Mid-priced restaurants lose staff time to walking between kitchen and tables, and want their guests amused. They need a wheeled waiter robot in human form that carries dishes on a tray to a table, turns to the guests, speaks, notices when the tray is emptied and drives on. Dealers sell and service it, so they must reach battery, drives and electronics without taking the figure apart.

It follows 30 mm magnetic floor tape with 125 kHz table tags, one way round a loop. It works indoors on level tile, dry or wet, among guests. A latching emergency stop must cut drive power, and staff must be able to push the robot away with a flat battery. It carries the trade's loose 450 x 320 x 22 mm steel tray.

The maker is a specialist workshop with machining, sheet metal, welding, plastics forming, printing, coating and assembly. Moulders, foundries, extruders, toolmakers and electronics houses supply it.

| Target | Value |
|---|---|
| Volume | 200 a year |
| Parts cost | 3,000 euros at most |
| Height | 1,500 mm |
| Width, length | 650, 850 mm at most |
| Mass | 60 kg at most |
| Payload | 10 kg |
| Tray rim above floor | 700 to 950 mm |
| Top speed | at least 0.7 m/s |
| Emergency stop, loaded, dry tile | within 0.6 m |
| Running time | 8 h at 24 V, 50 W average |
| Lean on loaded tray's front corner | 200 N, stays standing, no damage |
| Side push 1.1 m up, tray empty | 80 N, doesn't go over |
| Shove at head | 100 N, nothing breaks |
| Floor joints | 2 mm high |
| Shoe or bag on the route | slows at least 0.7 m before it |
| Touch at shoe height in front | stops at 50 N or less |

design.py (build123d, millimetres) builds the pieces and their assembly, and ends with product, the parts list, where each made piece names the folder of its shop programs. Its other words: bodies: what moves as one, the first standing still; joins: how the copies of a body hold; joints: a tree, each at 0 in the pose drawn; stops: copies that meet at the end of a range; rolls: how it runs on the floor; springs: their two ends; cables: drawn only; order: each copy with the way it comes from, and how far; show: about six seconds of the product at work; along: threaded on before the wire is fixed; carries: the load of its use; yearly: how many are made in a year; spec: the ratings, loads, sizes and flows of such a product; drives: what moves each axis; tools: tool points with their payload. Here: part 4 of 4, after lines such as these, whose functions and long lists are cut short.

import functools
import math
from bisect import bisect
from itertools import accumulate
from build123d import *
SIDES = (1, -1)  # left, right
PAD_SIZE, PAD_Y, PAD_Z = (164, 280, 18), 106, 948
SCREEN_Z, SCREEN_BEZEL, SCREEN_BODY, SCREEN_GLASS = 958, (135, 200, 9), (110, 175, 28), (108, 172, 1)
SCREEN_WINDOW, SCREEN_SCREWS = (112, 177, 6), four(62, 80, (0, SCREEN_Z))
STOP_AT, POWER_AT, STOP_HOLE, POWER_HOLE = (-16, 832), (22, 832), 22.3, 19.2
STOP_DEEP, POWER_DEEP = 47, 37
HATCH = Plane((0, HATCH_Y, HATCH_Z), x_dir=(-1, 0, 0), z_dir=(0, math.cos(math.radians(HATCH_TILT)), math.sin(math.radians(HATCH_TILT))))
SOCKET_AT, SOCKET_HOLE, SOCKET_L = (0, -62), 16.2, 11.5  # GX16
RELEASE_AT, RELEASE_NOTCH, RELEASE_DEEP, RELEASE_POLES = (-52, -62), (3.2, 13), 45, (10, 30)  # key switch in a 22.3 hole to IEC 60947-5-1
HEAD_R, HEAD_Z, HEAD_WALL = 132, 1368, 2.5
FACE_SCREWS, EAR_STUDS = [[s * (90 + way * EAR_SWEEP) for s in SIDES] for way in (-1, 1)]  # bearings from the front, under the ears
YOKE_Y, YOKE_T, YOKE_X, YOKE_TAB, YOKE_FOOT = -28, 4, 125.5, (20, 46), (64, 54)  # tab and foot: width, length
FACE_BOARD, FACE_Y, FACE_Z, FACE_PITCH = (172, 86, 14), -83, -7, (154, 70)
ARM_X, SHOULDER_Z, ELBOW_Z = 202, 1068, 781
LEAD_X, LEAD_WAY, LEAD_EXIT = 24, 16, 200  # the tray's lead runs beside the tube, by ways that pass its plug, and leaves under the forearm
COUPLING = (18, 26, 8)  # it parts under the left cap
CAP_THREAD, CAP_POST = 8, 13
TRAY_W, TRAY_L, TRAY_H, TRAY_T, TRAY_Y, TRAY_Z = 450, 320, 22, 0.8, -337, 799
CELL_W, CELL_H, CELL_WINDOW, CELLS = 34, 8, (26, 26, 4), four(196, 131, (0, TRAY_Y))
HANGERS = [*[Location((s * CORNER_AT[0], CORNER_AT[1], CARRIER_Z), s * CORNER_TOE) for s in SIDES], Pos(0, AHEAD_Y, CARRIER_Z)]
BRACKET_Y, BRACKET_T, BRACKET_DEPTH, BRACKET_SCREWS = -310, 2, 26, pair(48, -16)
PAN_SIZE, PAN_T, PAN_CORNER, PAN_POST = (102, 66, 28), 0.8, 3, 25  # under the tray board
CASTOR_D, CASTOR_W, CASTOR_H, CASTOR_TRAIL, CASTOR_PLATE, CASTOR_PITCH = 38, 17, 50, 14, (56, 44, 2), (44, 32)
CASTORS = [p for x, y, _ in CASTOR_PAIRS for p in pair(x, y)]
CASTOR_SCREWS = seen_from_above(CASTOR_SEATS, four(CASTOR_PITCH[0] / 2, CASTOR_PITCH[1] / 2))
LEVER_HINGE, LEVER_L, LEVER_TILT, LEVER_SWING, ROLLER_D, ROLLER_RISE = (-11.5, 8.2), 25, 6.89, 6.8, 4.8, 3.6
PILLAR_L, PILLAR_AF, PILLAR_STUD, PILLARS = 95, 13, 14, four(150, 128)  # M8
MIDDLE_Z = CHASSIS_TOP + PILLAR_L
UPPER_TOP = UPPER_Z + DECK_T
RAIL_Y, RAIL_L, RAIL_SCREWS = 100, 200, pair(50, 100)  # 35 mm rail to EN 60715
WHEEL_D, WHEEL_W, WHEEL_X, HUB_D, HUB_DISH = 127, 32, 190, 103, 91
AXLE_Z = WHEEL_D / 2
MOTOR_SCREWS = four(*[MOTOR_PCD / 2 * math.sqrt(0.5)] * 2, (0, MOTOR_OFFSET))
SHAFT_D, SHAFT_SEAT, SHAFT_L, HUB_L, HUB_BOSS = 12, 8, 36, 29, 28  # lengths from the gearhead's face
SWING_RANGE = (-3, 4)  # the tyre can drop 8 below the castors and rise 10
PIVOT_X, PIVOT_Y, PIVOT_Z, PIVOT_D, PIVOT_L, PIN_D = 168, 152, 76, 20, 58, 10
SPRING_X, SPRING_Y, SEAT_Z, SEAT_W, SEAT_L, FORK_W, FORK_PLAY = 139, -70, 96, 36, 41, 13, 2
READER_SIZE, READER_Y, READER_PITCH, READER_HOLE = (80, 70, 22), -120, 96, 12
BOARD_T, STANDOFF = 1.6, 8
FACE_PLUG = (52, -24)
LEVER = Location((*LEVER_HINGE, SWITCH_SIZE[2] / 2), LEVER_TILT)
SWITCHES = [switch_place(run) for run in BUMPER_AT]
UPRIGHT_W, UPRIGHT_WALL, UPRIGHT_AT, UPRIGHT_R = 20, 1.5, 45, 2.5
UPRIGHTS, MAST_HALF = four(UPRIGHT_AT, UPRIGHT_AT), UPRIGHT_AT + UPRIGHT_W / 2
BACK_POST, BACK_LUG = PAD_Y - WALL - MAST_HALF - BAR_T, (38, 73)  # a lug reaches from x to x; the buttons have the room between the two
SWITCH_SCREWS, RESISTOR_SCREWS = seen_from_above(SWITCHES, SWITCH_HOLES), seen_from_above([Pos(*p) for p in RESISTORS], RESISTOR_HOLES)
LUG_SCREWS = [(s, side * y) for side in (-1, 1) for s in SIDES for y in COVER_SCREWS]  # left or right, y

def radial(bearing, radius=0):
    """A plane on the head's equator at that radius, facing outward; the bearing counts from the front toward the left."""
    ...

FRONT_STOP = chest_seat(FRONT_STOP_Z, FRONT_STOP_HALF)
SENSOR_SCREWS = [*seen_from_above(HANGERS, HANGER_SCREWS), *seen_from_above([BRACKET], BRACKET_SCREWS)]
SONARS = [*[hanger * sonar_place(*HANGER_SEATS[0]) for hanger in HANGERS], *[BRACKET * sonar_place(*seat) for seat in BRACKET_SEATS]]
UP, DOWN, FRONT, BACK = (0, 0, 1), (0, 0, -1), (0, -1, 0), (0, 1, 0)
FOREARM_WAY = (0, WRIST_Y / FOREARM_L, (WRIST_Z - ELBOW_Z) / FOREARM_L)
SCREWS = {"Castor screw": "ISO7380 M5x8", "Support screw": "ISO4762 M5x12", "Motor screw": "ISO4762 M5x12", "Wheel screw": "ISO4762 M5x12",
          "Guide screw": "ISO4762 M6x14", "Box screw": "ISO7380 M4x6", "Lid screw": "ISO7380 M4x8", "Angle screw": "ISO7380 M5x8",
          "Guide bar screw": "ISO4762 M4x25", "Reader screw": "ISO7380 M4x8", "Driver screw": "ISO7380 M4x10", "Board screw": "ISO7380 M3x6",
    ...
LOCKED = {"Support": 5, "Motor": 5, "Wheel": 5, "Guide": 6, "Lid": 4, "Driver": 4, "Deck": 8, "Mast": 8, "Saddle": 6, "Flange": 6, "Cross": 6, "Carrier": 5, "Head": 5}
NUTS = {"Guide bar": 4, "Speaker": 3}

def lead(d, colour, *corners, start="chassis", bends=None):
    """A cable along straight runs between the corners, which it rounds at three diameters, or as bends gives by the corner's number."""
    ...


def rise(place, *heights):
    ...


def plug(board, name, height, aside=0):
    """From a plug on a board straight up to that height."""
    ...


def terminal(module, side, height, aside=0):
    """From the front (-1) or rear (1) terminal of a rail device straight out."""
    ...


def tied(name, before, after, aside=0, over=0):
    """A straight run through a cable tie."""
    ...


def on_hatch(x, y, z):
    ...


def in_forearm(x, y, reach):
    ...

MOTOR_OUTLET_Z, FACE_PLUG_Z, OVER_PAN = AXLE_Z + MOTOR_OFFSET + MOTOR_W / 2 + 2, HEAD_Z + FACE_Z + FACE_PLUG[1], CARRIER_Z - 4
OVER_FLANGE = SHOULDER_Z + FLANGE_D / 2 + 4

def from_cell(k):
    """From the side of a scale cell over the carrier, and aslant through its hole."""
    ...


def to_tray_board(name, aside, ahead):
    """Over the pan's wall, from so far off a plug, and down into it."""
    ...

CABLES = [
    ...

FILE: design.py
    lead(4, "grey", *rise((0, READER_Y), CASTOR_H, 95), *rise((-96, -123), 95, 200), *plug("main", "tag reader", 200)[::-1]),
    lead(3, "blue", *plug("main", "relay", 200), *rise((10, -12), 200, UPPER_TOP + 42), *terminal("relay", -1, 42)[::-1]),
    # The loom in the mast
    lead(5, "black", *plug("main", "screen", 222), *rise((-4, -5), 222, 850), *tied("screen", 20, 25), (0, 60, 920), (0, PAD_Y - SCREEN_BODY[2], 920)),
    lead(4, "yellow", *plug("main", "stop", 214), *rise((-13, -4), 214, 778), *tied("stop", 22, 24), *[(STOP_AT[0], y, STOP_AT[1]) for y in (20, PAD_Y - STOP_DEEP)]),
    # The loop runs on from the back's stop button to the chest's
    lead(3, "yellow", (STOP_AT[0] - 4.5, PAD_Y - STOP_DEEP, STOP_AT[1]), *rise((STOP_AT[0] - 4.5, 38), STOP_AT[1], 1030),
         *[tuple(FRONT_STOP.from_local_coords((0, 0, -STOP_DEEP - out))) for out in (22, 0)]),
    lead(4, "grey", *plug("converter", "button", 218), (26, 28, 218), *rise((17, -2), 218, 778), *tied("power", 22, 24), *[(POWER_AT[0], y, POWER_AT[1]) for y in (20, PAD_Y - POWER_DEEP)]),
    lead(4, "grey", *plug("main", "face", 200), *rise((-4, -15), 200, 850), *rise((-3, 0), 950, HEAD_Z - 105), *tied("face", 20, FACE_PLUG_Z - HEAD_Z + 60),
         *[(x, y, FACE_PLUG_Z) for x, y in ((100, -18), (100, -58), (FACE_PLUG[0], -58), (FACE_PLUG[0], FACE_Y))]),
    lead(3.5, "black", *plug("main", "tray", 200), *rise((3, -15), 200, 1020), *tied("beam", SHOULDER_Z - 1020, OVER_FLANGE - SHOULDER_Z), (140, 0, OVER_FLANGE),
         *rise((ARM_X + LEAD_X, 0), OVER_FLANGE, SHOULDER_Z + COUPLING[1] / 2)),
    # The arm's own lead is laid in as the covers go on, and has a plug at each end
    lead(3.5, "black", *rise((ARM_X + LEAD_X, 0), SHOULDER_Z - COUPLING[1] / 2, ELBOW_Z),
         *[in_forearm(*p) for p in ((22, 0, 50), (13, -15, 110), (0, -18, LEAD_EXIT - 10), (-2, -34, LEAD_EXIT + 8), (-45, -30, LEAD_EXIT + 8))],
         *tied("tray", 40, 20), *to_tray_board("main", 30, -12), bends={1: 30}),
    *[lead(3, "black", *[(place * Pos(0, 0, -z)).position for z in (0, 5)],
           *(tied(f"sonar {k}", 50, 35) if k < len(HANGERS) else [(place.position.X, BRACKET_Y + 28, OVER_PAN)]),
           *to_tray_board(f"sonar {k}", 0, 26)) for k, place in enumerate(SONARS)],
    *[lead(2, "white", *from_cell(k), *(tied(f"cell {k} back", 0, 32)[1:] if k < 2 else []), *to_tray_board(f"cell {k}", math.copysign(25, cell[0]), 0))
      for k, cell in enumerate(CELLS)],
]


# ================================================================ Product

def made(material, finish, *names, **more):
    return {name: {"folder": name.lower().replace(" ", "_"), "material": material, "finish": finish, **more} for name in names}


def unit(title, material, finish, grams, *threads):
    return {"bought": title, "material": material, "finish": finish, "grams": grams, **({"threads": list(threads)} if threads else {})}


def thread(male, d, pitch, z0, z1, place=(0, 0)):
    return {"male": male, "d": d, "pitch": pitch, "from": [*place, z0], "to": [*place, z1]}


def some(name, first, last=None):
    """Copies 1 to first, or first to last."""
    return [f"{name}-{k}" for k in (range(first, last + 1) if last else range(1, first + 1))]


def put(copies, way=None, travel=40):
    return {"put": [copies] if isinstance(copies, str) else copies, **({"from": list(way), "travel": travel} if way is not None else {})}


def screw_on(job, first, last, way, travel=40):
    """Spring washers, then their screws."""
    return [put(some(f"{job} {kind}", first, last), way, travel) for kind in ("lock washer", "screw")]


def sonar_on(k):
    """A sonar, then its screws."""
    return [put(copies, Plane(SONARS[k - 1]).z_dir, 15) for copies in (f"Sonar-{k}", some("Sonar screw", 2 * k - 1, 2 * k))]


def group(name, *steps):
    return {"group": name, "steps": list(steps)}


WHITE, BLUE, COATED = "white", "#1548c8", "dark grey paint"
MOTOR = "brushless gear motor 24 V 60 W, 80 mm frame, 3000 rpm, spur gearbox 25:1, 3.8 N m, Hall encoder"
CASTOR = "heavy-duty swivel castor 38 x 17 polyurethane, 50 high, top plate 56 x 44, 60 kg"
DRIVER, SCREEN = "brushless motor driver 24 V 10 A, with power plug, Hall and control sockets", "touch screen 8 inch, 800 x 1280, with Wi-Fi, 12 V 5 W"
STOP, POWER = "emergency stop switch for a 22 mm hole, latching, one opening contact, 6 A", "latching push switch for a 19 mm hole, 5 A"
WHEEL = "drive wheel 127 x 32, polyurethane 85 A bonded on an aluminium hub, 12 mm bore with keyway, 150 kg"
SWITCH = "lever microswitch V3, roller lever 25 mm, 5 A 250 V"
RELEASE = "panel key switch 22 mm, 2 positions, maintained, 3 NC, 10 A"
HATCH_OUT = tuple(HATCH.z_dir)
HATCH_IN = tuple(-HATCH.z_dir)

PIECES = {
    **made("ABS", f"{WHITE} plastic", "Skirt front", "Torso front", "Torso back", "Upper arm cover", "Hem ring", "Waist ring", "Hatch frame", "Cover spacer",
           "Skirt rib", "Waist rib", "Chest rib", "Shoulder rib"),
    **made("ABS", f"{WHITE} plastic", "Head front", "Head back", inside="black plastic"),  # sheet with a black backing, so that the face stays dark
    **made("PA12", f"{WHITE} paint", "Left hand", "Right hand"),
    **made("ABS", f"{BLUE} plastic", "Base cover front", "Base cover back", "Skirt back", "Neck", "Service panel", "Ear", "Shoulder cap", "Forearm cover", "Elbow plate"),
    **made("acrylic", "#381420 clear", "Visor"),
    **made("PA12", "black plastic", "Belly block", "Chest block", "Tray catch"),
    **made("mild steel S235", COATED, "Chassis plate", "Bumper guard", "Left swing arm", "Right swing arm", "Pivot tube", "Pivot support", "Upright", "Upright plug", "Cleat bush",
           "Waist plate", "Top plate", "Front bar", "Back lug", "Beam saddle", "Shoulder beam", "Shoulder flange", "Neck post", "Neck disc", "Neck plate"),
    **made("mild steel S235", "zinc steel", "Arm tube"),
    **made("steel DC01", "black paint", "Battery box", "Battery lid"),
    **made("aluminium 5052-H32", "black paint", "Head yoke"),
    **made("free-cutting steel 11SMnPb30", "zinc steel", "Spring guide"),
    **made("stainless steel 303", "stainless steel", "Pivot pin"),
    **made("stainless steel 304", "stainless steel", "Sensor bracket", "Sonar hanger", "Board pan"),
    **made("aluminium 5052-H32", "aluminium", "Middle deck", "Upper deck", "Tray carrier"),
    **made("aluminium 6063-T6", "aluminium", "Guide bar angle", "Mast cleat"),
    **made("aluminium 6061-T6", "aluminium", "Palm block", "Shoulder block"),
    **made("spring steel", "blackened steel", "Suspension spring"),
    **made("rubber NR", "black rubber", "Stop washer"),
    **made("foam", "black foam", "Battery pad", "Battery strip", "Neck pad", "Cover pad", "Bumper cushion"),
    **made("FR4", "green", "Main board", "Converter board", "Voice board", "Brake board", "Tray board"),
    **made("FR4", "black", "Face board"),
    "Gear motor": unit(MOTOR, "aluminium", "black paint", 2130, *[thread(False, 5, 0.8, 0, -12, p) for p in MOTOR_SCREWS]),
    "Gear motor shaft": unit(MOTOR, "steel", "steel", 70, thread(False, 5, 0.8, SHAFT_L, SHAFT_L - 12)),
    "Castor plate": unit(CASTOR, "zinc steel", "zinc steel", 50),
    "Castor fork": unit(CASTOR, "zinc steel", "zinc steel", 40),
    "Castor wheel": unit(CASTOR, "polyurethane", "orange plastic", 20),
    "Wheel hub": unit(WHEEL, "aluminium", "aluminium", 560),
    "Tyre": unit(WHEEL, "polyurethane", "black rubber", 160),
    "Tray": unit("catering tray 450 x 320 x 22, stainless steel", "stainless steel 304", "stainless steel", 1050),
    "Bumper switch": unit(SWITCH, "pbt", "black plastic", 6.1),
    "Bumper switch lever": unit(SWITCH, "stainless steel", "stainless steel", 0.84),
    "Deck pillar": unit(f"steel spacer M8 x {PILLAR_L}, {PILLAR_AF} across flats, with a {PILLAR_STUD} mm stud", "zinc steel", "zinc steel", 108,
                        thread(True, 8, 1.25, 0, -PILLAR_STUD), thread(False, 8, 1.25, PILLAR_L, PILLAR_L - 16)),
    "Hem peg": unit("spacer sleeve 8.4 x 15 x 15", "aluminium", "aluminium", 5),
    "Wheel key": unit("parallel key 4 x 4 x 20 with round ends, DIN 6885", "steel C45", "steel", 2.4),
    "Wheel washer": unit("large washer 5.3 x 20 x 2", "zinc steel", "zinc steel", 4.6),
    **{f"{job} lock washer": unit(f"spring lock washer M{d}, DIN 127", "spring steel", "zinc steel", {4: 0.2, 5: 0.4, 6: 0.8, 8: 1.6}[d]) for job, d in LOCKED.items()},
    "Waist sleeve": unit("spacer sleeve 5.3 x 6.8 x 10", "zinc steel", "zinc steel", 1.1),
    "Pivot bush": unit("flanged plain bush 10 x 12 x 10, flange 18, plastic", "acetal (POM)", "grey plastic", 0.7),
    "Rubber buffer": unit("hollow rubber buffer 18 x 38 for a 10 mm rod", "rubber NR", "black rubber", 8),
    "Battery": unit("LiFePO4 battery pack 24 V 20 Ah, with protection board, thermistor and XT60 socket", "PVC", "#2a6fb0 plastic", 4600),
    "Motor driver": unit(DRIVER, "aluminium", "black paint", 236),
    "Driver plug": unit(DRIVER, "PA6", "green plastic", 9),
    "Brake resistor": unit("wire-wound resistor in an aluminium case, 7.5 ohm 50 W", "aluminium", "aluminium", 32),
    "Guide bar sensor": unit("magnetic tape sensor, 16 points, RS-485, 12 V 0.6 W", "aluminium", "black paint", 190),
    "Tag reader": unit("RFID tag reader 125 kHz, RS-485, 12 V 1 W", "ABS", "dark grey plastic", 110),
    "DIN rail": unit(f"top-hat rail 35 x 7.5 EN 60715, {RAIL_L} long", "zinc steel", "zinc steel", 70),
    "Fuse holder": unit("rail fuse holder with fuse 10 x 38, 20 A", "PA6", "light grey plastic", 60),
    "Charge fuse holder": unit("rail fuse holder with fuse 10 x 38, 6 A", "PA6", "light grey plastic", 60),
    "Charge diode": unit("rail blocking diode module, Schottky, 60 V 10 A", "PA6", "light grey plastic", 70),
    "Breaker": unit("circuit breaker and main switch, 1 pole, 16 A DC", "PA6", "white plastic", 110),
    "Motor relay": unit("rail relay 25 A, coil 12 V 2 W", "PA6", "light grey plastic", 130),
    "Minus terminal": unit("rail distribution terminal block 32 A", "PA6", "blue plastic", 55),
    "Touch screen": unit(SCREEN, "ABS", "black plastic", 420, *[thread(False, 3, 0.5, 0, 6.5, (x, z - SCREEN_Z)) for x, z in SCREEN_SCREWS]),
    "Screen glass": unit(SCREEN, "glass", "#16283f plastic", 50),
    "Emergency stop button": unit(STOP, "PA6", "yellow plastic", 36, thread(True, 22, 1.5, 0, -20)),
    "Emergency stop mushroom": unit(STOP, "PA6", "red plastic", 14),
    "Emergency stop nut": unit("ring nut M22 x 1.5", "PA6", "grey plastic", 4, thread(False, 22, 1.5, 0, 6)),
    "Power button": unit(POWER, "stainless steel 304", "stainless steel", 22, thread(True, 19, 1, 0, -16)),
    "Power button cap": unit(POWER, "stainless steel 304", "stainless steel", 4),
    "Power button nut": unit("panel nut M19 x 1", "brass", "nickel", 4, thread(False, 19, 1, 0, 3)),
    "Charging socket": unit("GX aviation connector, 16 mm panel socket, 3 pins, 125 V, 7 A", "zinc", "nickel", 12, thread(True, 16, 1, 0, SOCKET_L)),
    "Socket cap": unit("rubber dust cap for a GX16 socket", "rubber", "black rubber", 2),
    "Release switch": unit(RELEASE, "PA6", "black plastic", 12, thread(True, 22, 1.5, -2, -16)),
    "Release switch lock": unit(RELEASE, "zinc", "chrome", 18),
    "Release switch nut": unit(RELEASE, "PA6", "grey plastic", 2.5, thread(False, 22, 1.5, 0, -5)),
    "Release switch contacts": unit(RELEASE, "PA6", "grey plastic", 42),
    "Charging socket nut": unit("panel nut M16 x 1", "brass", "nickel", 1.5, thread(False, 16, 1, 0, 2)),
    "Speaker": unit("3 inch loudspeaker with a square frame, 8 ohm 10 W", "zinc steel", "black paint", 178),
    "Sonar": unit("compact waterproof ultrasonic distance sensor, 60 degrees, 0.03 to 3 m, RS-485, 5 V 0.1 W", "ABS", "black plastic", 12),
    "Scale cell": unit("full-bridge load cell 50 kg, 34 x 34 x 8, 1 kohm, four leads with a JST PH plug", "steel", "zinc steel", 18),
    "Arm coupling": unit("JST SM wire-to-wire connector, 6 pins, 3 A, on an adhesive pad", "PA6", "black plastic", 3),
    "Grommet": unit("rubber grommet for a 25 mm hole, 3 mm panel", "rubber", "black rubber", 3),
    "Loom grommet": unit("rubber grommet for a 50 mm hole, 3 mm panel", "rubber", "black rubber", 6),
    "Loom bush": unit("snap-in cable bush for a 16 mm hole, 3 mm panel", "PA6", "black plastic", 0.6),
    "Neck cable bush": unit("plain cable bush for a 16 mm hole, 8 long", "PA6", "black plastic", 0.4),
    "Cable tie mount": unit("self-adhesive tie mount 19 x 19 with its cable tie", "PA6", "black plastic", 1.3),
    **dict.fromkeys(("Shell damper", "Base damper", "Cap damper"), unit("self-adhesive rubber washer 4.8 x 10 x 4", "rubber", "black rubber", 0.3)),
    **{name: unit(f"brass spacer M{d} x {length} with a 6 mm stud", "brass", "brass", grams, thread(True, d, pitch, 0, -6), thread(False, d, pitch, length, length - 2 * d))
       for name, d, pitch, length, grams in (("Board standoff", 3, 0.5, STANDOFF, 1.8), ("Face post", 3, 0.5, YOKE_Y - FACE_Y, 13),
                                             ("Back post", 4, 0.7, BACK_POST, 16), ("Cap post", 4, 0.7, CAP_POST, 4.5),
                                             ("Tray board post", 3, 0.5, PAN_POST, 5.6), ("Pan standoff", 3, 0.5, STANDOFF, 1.8))},
    **{name: {"bought": size} for name, size in {
        **SCREWS, **{f"{job} nut": f"ISO10511 M{d}" for job, d in NUTS.items()}, "Deck clinch nut": "CLINCH M4", "Bar clinch nut": "CLINCH M4", "Waist clinch nut": "CLINCH M5",
        "Pin clip": "DIN6799 8", "Shoulder dowel": "ISO2338 5x16", "Hatch insert": "INSERT M4x8", "Ear stud": "ROD M4x22", "Support dowel": "ISO2338 5x10",
        "Cleat clinch nut": "CLINCH M5", "Pillar nut": "ISO4032 M8"}.items()},
    "Cap screw": {"bought": SCREWS["Cap screw"], "finish": f"{BLUE} paint"},  # their heads match the caps
}

BODIES, JOINTS, STOPS, SPRINGS, DRIVES, JOINS, DRIVE_STEPS, ARM_STEPS = {"chassis": []}, [], [], [], [], [], [], []
for k, (s, side) in enumerate(zip(SIDES, ("left", "right")), 1):
    out, inward, swing, title = (s, 0, 0), (-s, 0, 0), f"{side} swing arm", side.capitalize()
    arm, bushes, spacers = f"{title} swing arm-1", some("Pivot bush", 2 * k - 1, 2 * k), some("Cover spacer", 2 * k - 1, 2 * k)
    motor_screws = [copy for kind in ("lock washer", "screw") for copy in some(f"Motor {kind}", 4 * k - 3, 4 * k)]
    BODIES[swing] = [arm, f"Pivot tube-{k}", *bushes, f"Gear motor-{k}", *motor_screws]
    BODIES[f"{side} wheel"] = [f"{name}-{k}" for name in ("Gear motor shaft", "Wheel key", "Wheel hub", "Tyre", "Wheel washer", "Wheel lock washer", "Wheel screw")]
    JOINTS += [{"name": f"{side} suspension", "type": "hinge", "on": "chassis", "moves": swing, "at": [s * PIVOT_X, PIVOT_Y, PIVOT_Z], "axis": [-1, 0, 0], "range": list(SWING_RANGE)},
               {"name": f"{side} wheel", "type": "hinge", "on": swing, "moves": f"{side} wheel", "at": [s * WHEEL_X, 0, AXLE_Z], "axis": [1, 0, 0]}]
    STOPS += [{"joint": f"{side} suspension", "at": SWING_RANGE[0], "between": [arm, f"Stop washer-{k}"]},
              {"joint": f"{side} suspension", "at": SWING_RANGE[1], "between": [arm, f"Rubber buffer-{k}"]}]
    SPRINGS.append({"copy": f"Suspension spring-{k}", "from": [swing, [s * SPRING_X, SPRING_Y, SEAT_Z]], "to": ["chassis", [s * SPRING_X, SPRING_Y, MIDDLE_Z]]})
    # 0.191 N m x 25 x 0.8 at 120 rpm; twice the current at peak
    DRIVES.append({"joint": f"{side} wheel", "by": [f"Gear motor-{k}", f"Gear motor shaft-{k}"], "rated": 3.8, "peak": 7.6, "speed": 720, "brake": False})
    JOINS += [[f"Pivot tube-{k}", arm, "weld"], *[[bush, f"Pivot tube-{k}", "press"] for bush in bushes],
              [f"Shoulder flange-{k}", "Shoulder beam-1", "weld"], [f"Shoulder dowel-{k}", f"Shoulder flange-{k}", "press"],
              *[[spacer, f"Upper arm cover-{k}", "glue"] for spacer in spacers],
              *[[f"Elbow plate-{k}", f"{cover} cover-{k}", "glue"] for cover in ("Upper arm", "Forearm")],
              [f"Ear stud-{k}", f"Ear-{k}", "glue"], [f"Pin clip-{k}", f"Pivot pin-{k}", "snap"]]
    # Drive unit, strut and wheel go in from the side, under the middle deck, and so come out with only the base covers off
    DRIVE_STEPS += [
        group(f"{side} drive unit", put(arm), put(f"Pivot tube-{k}", inward, 60), put(bushes[0], out), put(bushes[1], inward),
              put([f"Gear motor-{k}", f"Gear motor shaft-{k}"], inward, 60), *screw_on("Motor", 4 * k - 3, 4 * k, out), put(f"Wheel key-{k}", (0, s, 0), 20)),
        {"put": [f"@{side} drive unit"], "path": [[0, 0, 24], [25 * s, 0, 0], [0, -32, 0], [205 * s, 0, 0]]}, put(f"Pivot pin-{k}", out, 80), put(f"Pin clip-{k}", (0, -s, 0), 20),
        group(f"{side} strut", put(f"Spring guide-{k}"), put(f"Stop washer-{k}", UP, 90), put(f"Rubber buffer-{k}", UP, 50), put(f"Suspension spring-{k}", UP, 70)),
        {"put": [f"@{side} strut"], "path": [[0, -32, 0], [140 * s, 0, 0]]}, *screw_on("Guide", k, k, DOWN), *screw_on("Guide", k + 2, k + 2, UP),
        {"put": [f"Wheel hub-{k}", f"Tyre-{k}"], "path": [[30 * s, 0, 0], [0, 0, 60], [90 * s, 0, 0]]}, put(f"Wheel washer-{k}", out, 20), *screw_on("Wheel", k, k, out, 20)]
    cap_posts = (4 * k - 3, 4 * k - 2, FRONT), (4 * k - 1, 4 * k, BACK)
    ARM_STEPS += [
        group(f"{side} upper arm", put(f"Upper arm cover-{k}"), put(spacers[0], UP, 200), put(spacers[1], UP)),
        group(f"{side} arm", put(f"Arm tube-{k}"), put(f"@{side} upper arm", UP, 360), put(f"Shoulder block-{k}", UP, 60), *screw_on("Cross", k, k, (0, -s, 0), 60),
              put(f"Elbow plate-{k}", FOREARM_WAY, 380), put(f"Forearm cover-{k}", FOREARM_WAY, 380), put(f"{title} hand-1", FOREARM_WAY, 100)),
        put(f"@{side} arm", out, 60), *screw_on("Flange", 4 * k - 3, 4 * k, out, 70), *([put("Arm coupling-1", out)] if s > 0 else []),
        *[put(some(name, first, last), way) for first, last, way in cap_posts for name in ("Cap post", "Cap damper")],
        put(f"Shoulder cap-{k}", out, 90), *[put(some("Cap screw", first, last), way) for first, last, way in cap_posts], put(f"Palm block-{k}", UP)]
for k, switch in enumerate(SWITCHES, 1):
    hinge = Plane(switch * LEVER)
    BODIES[f"bumper lever {k}"] = [f"Bumper switch lever-{k}"]
    JOINTS.append({"name": f"bumper lever {k}", "type": "hinge", "on": "chassis", "moves": f"bumper lever {k}", "at": list(hinge.origin), "axis": list(-hinge.z_dir),
                   "range": [0, LEVER_SWING]})
for k, (x, y) in enumerate(CASTORS, 1):
    BODIES[f"castor fork {k}"], BODIES[f"castor wheel {k}"] = [f"Castor fork-{k}"], [f"Castor wheel-{k}"]
    JOINTS += [{"name": f"castor swivel {k}", "type": "hinge", "on": "chassis", "moves": f"castor fork {k}", "at": [x, y, CASTOR_H], "axis": [0, 0, 1]},
               {"name": f"castor wheel {k}", "type": "hinge", "on": f"castor fork {k}", "moves": f"castor wheel {k}", "at": [x, y + CASTOR_TRAIL, CASTOR_D / 2], "axis": [1, 0, 0]}]
for name, copy, (x, z), travel in (("stop button", "Emergency stop mushroom-1", STOP_AT, 5), ("power button", "Power button cap-1", POWER_AT, 2.5)):
    BODIES[name] = [copy]
    JOINTS.append({"name": name, "type": "slide", "on": "chassis", "moves": name, "at": [x, PAD_Y, z], "axis": [0, -1, 0], "range": [0, travel]})
BODIES["front stop button"] = ["Emergency stop mushroom-2"]
JOINTS.append({"name": "front stop button", "type": "slide", "on": "chassis", "moves": "front stop button", "at": list(FRONT_STOP.origin), "axis": list(-FRONT_STOP.z_dir),
               "range": [0, 5]})
BODIES["brake release"] = ["Release switch lock-1"]
JOINTS.append({"name": "brake release", "type": "hinge", "on": "chassis", "moves": "brake release", "at": list(on_hatch(*RELEASE_AT, 0)), "axis": list(HATCH_IN), "range": [0, 90]})

MODULES = ["Charge diode-1", "Charge fuse holder-1", "Fuse holder-1", "Breaker-1", "Motor relay-1", "Minus terminal-1"]
JOINS += [
    *[[f"Upright-{k}", other, "weld"] for k in range(1, 5) for other in (f"Upright plug-{k}", f"Cleat bush-{k}", "Waist plate-1", "Top plate-1")],
    *[[bar, post, "weld"] for bar in some("Front bar", 2) for post in some("Upright", 2)], *[[f"Back lug-{k}", f"Upright-{k + 2}", "weld"] for k in (1, 2)],
    ["Loom bush-1", "Shoulder beam-1", "snap"], ["Neck cable bush-1", "Shoulder beam-1", "glue"], ["Neck cable bush-2", "Neck plate-1", "glue"],
    ["Shoulder beam-1", "Beam saddle-1", "weld"], ["Neck post-1", "Shoulder beam-1", "weld"], ["Neck disc-1", "Neck post-1", "weld"], ["Neck plate-1", "Neck post-1", "weld"],
    *[[ring, half, "glue"] for ring in ("Hem ring-1", "Waist ring-1", *some("Skirt rib", 2)) for half in ("Skirt front-1", "Skirt back-1")],
    # The torso's ribs are bonded to its halves by turns, so that neither edge can step in or out
    *[[copy, f"Torso {half}-1", "glue"] for name, half in (("Waist", "front"), ("Chest", "back"), ("Shoulder", "front")) for copy in some(f"{name} rib", 2)],
    ["Skirt front-1", "Skirt back-1", "glue"], ["Hatch frame-1", "Skirt back-1", "glue"],
    *[[insert, "Hatch frame-1", "press"] for insert in some("Hatch insert", 4)],  # knurled inserts, melted in
    *[[nut, sheet, "press"] for sheet, clinched in (("Middle deck-1", some("Deck clinch nut", 4)), ("Upper deck-1", some("Deck clinch nut", 5, 6)),
                                                    ("Waist plate-1", some("Waist clinch nut", 4)), ("Upper deck-1", some("Cleat clinch nut", 4))) for nut in clinched],
    *[[f"Bar clinch nut-{k}", f"Back lug-{k}", "press"] for k in (1, 2)], *[[dowel, "Chassis plate-1", "press"] for dowel in some("Support dowel", 4)],
    ["Socket cap-1", "Charging socket-1", "press"], ["Bumper guard-1", "Chassis plate-1", "weld"], ["Bumper cushion-1", "Base cover front-1", "glue"],
    ["Belly block-1", "Torso front-1", "glue"], ["Chest block-1", "Torso front-1", "glue"], ["Visor-1", "Head front-1", "glue"],  # methacrylate
    *[[damper, "Head yoke-1", "glue"] for damper in some("Shell damper", 4)], *[[damper, "Chassis plate-1", "glue"] for damper in some("Base damper", 8)],
    *[[f"Cap damper-{k}", f"Cap post-{k}", "glue"] for k in range(1, 9)], *[[pad, "Upper deck-1", "glue"] for pad in some("Cover pad", 4)],
    ["Neck pad-1", "Neck disc-1", "glue"], ["Arm coupling-1", "Shoulder block-1", "glue"],
    *[[f"Cable tie mount-{k}", seat, "glue"]
      for k, seat in enumerate([*["Tray carrier-1"] * 5, "Head yoke-1", *some("Upright", 3), "Shoulder beam-1", *["Service panel-1"] * 2, *["Tray carrier-1"] * 3], 1)],
    *[[module, "DIN rail-1", "snap"] for module in MODULES],
    *[[foam, "Battery box-1", "glue"] for foam in ("Battery pad-1", *some("Battery strip", 3))],
    *[[foam, "Battery lid-1", "glue"] for foam in ("Battery pad-2", "Battery strip-4")],
    *[join for cell in some("Scale cell", 4) for join in ([cell, "Tray carrier-1", "glue"], ["Tray-1", cell, "rests"])],
]

ORDER = [
    put("Chassis plate-1"), put("Bumper guard-1", UP),
    *[put([f"Castor {part}-{k}" for part in ("plate", "fork", "wheel")], DOWN) for k, _ in enumerate(CASTORS, 1)], put(some("Castor screw", len(CASTOR_SCREWS)), DOWN, 60),
    put("Tag reader-1", DOWN), put(some("Reader screw", 2), DOWN),
    group("guide bar", put("Guide bar angle-1"), put("Guide bar sensor-1", FRONT), put(some("Guide bar screw", 2), FRONT), put(some("Guide bar nut", 2), BACK, 20)),
    put("@guide bar", UP), put(some("Angle screw", 2), UP),
    *[{"put": [f"Bumper switch-{k}", f"Bumper switch lever-{k}"], "path": [list(Plane(place).y_dir * -8), [0, 0, 40]]} for k, place in enumerate(SWITCHES, 1)],
    put(some("Switch screw", len(SWITCH_SCREWS)), UP),
    put(some("Support dowel", 4), UP), put(some("Pivot support", 2), UP), *screw_on("Support", 1, 4, UP),
    put("Battery box-1", UP, 100), put(some("Box screw", 4), UP, 100), put("Battery pad-1", UP, 100), put(some("Battery strip", 3), UP, 90),
    put(some("Deck pillar", 4), UP), put(some("Pillar nut", 4), DOWN),
    group("middle deck", put("Middle deck-1"), put(some("Deck clinch nut", 4), DOWN),
          put(some("Grommet", 3), UP, 20), *[put([f"Motor driver-{k}", f"Driver plug-{k}"], UP) for k in (1, 2)], *screw_on("Driver", 1, 4, UP),
          put(some("Brake resistor", 2), UP), put(some("Resistor screw", 4), UP),
          put(some("Board standoff", 20), UP), put(["Main board-1", "Converter board-1", "Voice board-1", *some("Brake board", 2)], UP), put(some("Board screw", 20), UP)),
    put("@middle deck", UP, 60), *DRIVE_STEPS, put(some("Deck pillar", 5, 8), UP),
    group("upper deck", put("Upper deck-1"), put([*some("Deck clinch nut", 5, 6), *some("Cleat clinch nut", 4)], DOWN), put([*some("Grommet", 4, 5), "Loom grommet-1"], UP, 20),
          put("DIN rail-1", UP), put(some("Rail screw", 2), UP), *[put(module, UP) for module in MODULES], put(some("Cover pad", 4), UP)),
    put("@upper deck", UP), put(some("Hem peg", 4), UP), *screw_on("Deck", 1, 4, UP),
    group("waist plate", put("Waist plate-1"), put(some("Waist clinch nut", 4), DOWN)),
    *[group(f"back lug {k}", put(f"Back lug-{k}"), put(f"Bar clinch nut-{k}", FRONT)) for k in (1, 2)],
    group("mast", put("Top plate-1"), put(some("Upright", 4), DOWN), put("@waist plate", DOWN, 730), put(some("Upright plug", 4), DOWN, 20),
          *[put(f"Cleat bush-{k}", (x / UPRIGHT_AT, 0, 0)) for k, (x, _) in enumerate(UPRIGHTS, 1)], put(some("Front bar", 2), FRONT), put("@back lug 1", BACK), put("@back lug 2", BACK)),
    put("@mast", UP, 280), *screw_on("Mast", 1, 4, DOWN), put("Loom grommet-2", UP, 20), put(some("Cable tie mount", 7, 8), FRONT), put("Cable tie mount-9", BACK),
    put(some("Mast cleat", 2), UP), put(some("Cleat screw", 4), UP), *[put(some("Cleat bolt", 2 * k + 1, 2 * k + 2), (s, 0, 0)) for k, s in enumerate(SIDES)],
    group("skirt back", put("Hatch frame-1"), put(some("Hatch insert", 4), HATCH_OUT, 20), put("Skirt back-1", HATCH_OUT, 200)),
    group("skirt", put("Skirt front-1"), put(["Hem ring-1", "Waist ring-1", *some("Skirt rib", 2)], BACK, 210), put("@skirt back", BACK, 210)),
    put("@skirt", UP, 820), put(some("Waist sleeve", 4), UP), put(some("Waist screw", 4), UP),
    group("shoulder frame", put("Shoulder beam-1"), put("Beam saddle-1", DOWN), put("Shoulder flange-1", (1, 0, 0)), put("Shoulder flange-2", (-1, 0, 0)),
          put("Neck post-1", UP), put("Neck disc-1", UP, 110), put("Neck plate-1", UP), put("Neck cable bush-1", DOWN, 50), put("Neck cable bush-2", UP), put("Loom bush-1", DOWN),
          put("Cable tie mount-10", FRONT)),
    put("@shoulder frame", UP), *screw_on("Saddle", 1, 4, UP), put("Shoulder dowel-1", (1, 0, 0)), put("Shoulder dowel-2", (-1, 0, 0)),
    put(some("Back post", 4), BACK), put("Neck pad-1", UP, 110), put("Neck-1", UP, 110),
    group("torso front", put("Torso front-1"), put(["Belly block-1", "Chest block-1", *some("Waist rib", 2), *some("Shoulder rib", 2)], BACK, 140),
          put(["Emergency stop button-2", "Emergency stop mushroom-2"], FRONT_STOP.z_dir, 60), put("Emergency stop nut-2", -FRONT_STOP.z_dir, 60)),
    put("@torso front", FRONT, 140), put(some("Block screw", 4), BACK, 130),
    group("torso back", put("Torso back-1"), put(some("Chest rib", 2), FRONT), put(["Touch screen-1", "Screen glass-1"], BACK), put(some("Screen screw", 4), FRONT),
          put(["Emergency stop button-1", "Emergency stop mushroom-1"], BACK, 60), put("Emergency stop nut-1", FRONT, 60),
          put(["Power button-1", "Power button cap-1"], BACK, 50), put("Power button nut-1", FRONT, 50)),
    put("@torso back", BACK, 140), put(some("Back screw", 4), BACK),
    *ARM_STEPS,
    *[group(f"sonar {k}", put(f"Sonar hanger-{k}"), *sonar_on(k)) for k in (1, 2, 3)], group("low sonars", put("Sensor bracket-1"), *sonar_on(4), *sonar_on(5)),

    group("carrier", put("Tray carrier-1"), put(some("Scale cell", 4), UP), *[put(f"@sonar {k}", DOWN) for k in (1, 2, 3)], put("@low sonars", DOWN),
          put(some("Bracket screw", len(SENSOR_SCREWS)), DOWN), put([*some("Cable tie mount", 5), *some("Cable tie mount", 13, 15)], DOWN),
          put(some("Tray board post", 4), DOWN), put("Tray board-1", DOWN), put(some("Pan standoff", 4), DOWN), put("Board pan-1", DOWN), put(some("Pan screw", 4), DOWN)),
    put("@carrier", UP, 70), *screw_on("Carrier", 1, 4, UP),
    put("Head yoke-1", UP), *screw_on("Head", 1, 4, UP, 30), put("Cable tie mount-6", BACK),
    put(some("Face post", 4), FRONT), put("Face board-1", FRONT), put(some("Face board screw", 4), FRONT),
    *[put([f"Shell damper-{k}", f"Shell damper-{k + 2}"], (s, 0, 0)) for k, s in enumerate(SIDES, 1)],
    group("face", put("Head front-1"), put("Visor-1", FRONT, 90)), put("@face", FRONT, 140),
    *[put(f"Face screw-{k}", radial(bearing).z_dir) for k, bearing in enumerate(FACE_SCREWS, 1)], put("Head back-1", BACK, 140),
    *[step for k, way in enumerate([radial(bearing).z_dir for bearing in EAR_STUDS], 1)
      for step in (group(f"ear {k}", put(f"Ear-{k}"), put(f"Ear stud-{k}", -way)), put(f"@ear {k}", way))],
    group("service panel", put("Service panel-1"), put("Speaker-1", HATCH_IN), put(some("Speaker screw", 4), HATCH_OUT), put(some("Speaker nut", 4), HATCH_IN),
          put(["Release switch-1", "Release switch lock-1"], HATCH_OUT), put("Release switch nut-1", HATCH_IN), put("Release switch contacts-1", HATCH_IN),
          put("Charging socket-1", HATCH_IN), put("Charging socket nut-1", HATCH_OUT), put("Socket cap-1", HATCH_OUT), put(some("Cable tie mount", 11, 12), HATCH_IN)),
    put("@service panel", HATCH_OUT, 70), put(some("Panel screw", 4), HATCH_OUT),
    # The battery and the base cover go in last, and so come out first
    put("Battery-1", BACK, 170), group("lid", put("Battery lid-1"), put("Battery strip-4", FRONT), put("Battery pad-2", DOWN, 100)),
    put("@lid", BACK, 180), *screw_on("Lid", 1, 2, UP),
    *[put(f"Base damper-{k}", (s, 0, 0)) for k, (s, _) in enumerate(LUG_SCREWS, 1)],
    group("bumper", put("Base cover front-1"), put("Bumper cushion-1", BACK, 300)), put("@bumper", FRONT, 300), put("Base cover back-1", BACK, 300),
    *[put(f"Base cover screw-{k}", (s, 0, 0)) for k, (s, _) in enumerate(LUG_SCREWS, 1)],
    put("Tray-1", UP), put(some("Tray catch", 2), BACK), put(some("Catch screw", 2), BACK),
]

product = {
    "name": "Restaurant waiter delivery robot",
    "yearly": 200,
    "pieces": PIECES,
    "bodies": BODIES,
    "joins": JOINS,
    "joints": JOINTS,
    "stops": STOPS,
    "springs": SPRINGS,
    "drives": DRIVES,
    "tools": [{"on": "Tray-1", "at": [0, TRAY_Y, TRAY_Z + TRAY_T], "payload_kg": 10}],
    "carries": [{"on": ["Tray-1"], "newtons": 100}],
    "rolls": {"along": [0, -1, 0], "wheels": [["left wheel", "Tyre-1"], ["right wheel", "Tyre-2"], *[[f"castor wheel {k}", f"Castor wheel-{k}"] for k, _ in enumerate(CASTORS, 1)]]},
    "cables": CABLES,
    "order": ORDER,
    "show": [{"move": {"power button": 2.5}, "seconds": 0.3}, {"light": True, "seconds": 0.5}, {"move": {"roll": 700}, "seconds": 2.2}, {"light": True, "seconds": 1.2},
             {"move": {"roll": 1200}, "seconds": 1.8}],
    "spec": {"size": [None, None, 1500], "grams": 44000, "volts": 24, "watts": 50, "run_hours": 8,
             # A guest leans on the loaded tray's front corner, and it stands. A shove at the head is for strength: the robot rolls away, or tips from 74 N if blocked
             "loads": [{"on": "Tray-1", "newtons": 200, "way": list(DOWN), "at": [TRAY_W / 2 - 13, TRAY_Y - TRAY_L / 2 + 13, TRAY_Z + TRAY_H]},
                       {"on": "Head front-1", "newtons": 100, "way": list(BACK), "at": [0, -HEAD_R * math.sqrt(0.5), HEAD_Z + HEAD_R * math.sqrt(0.5)]}]},
}
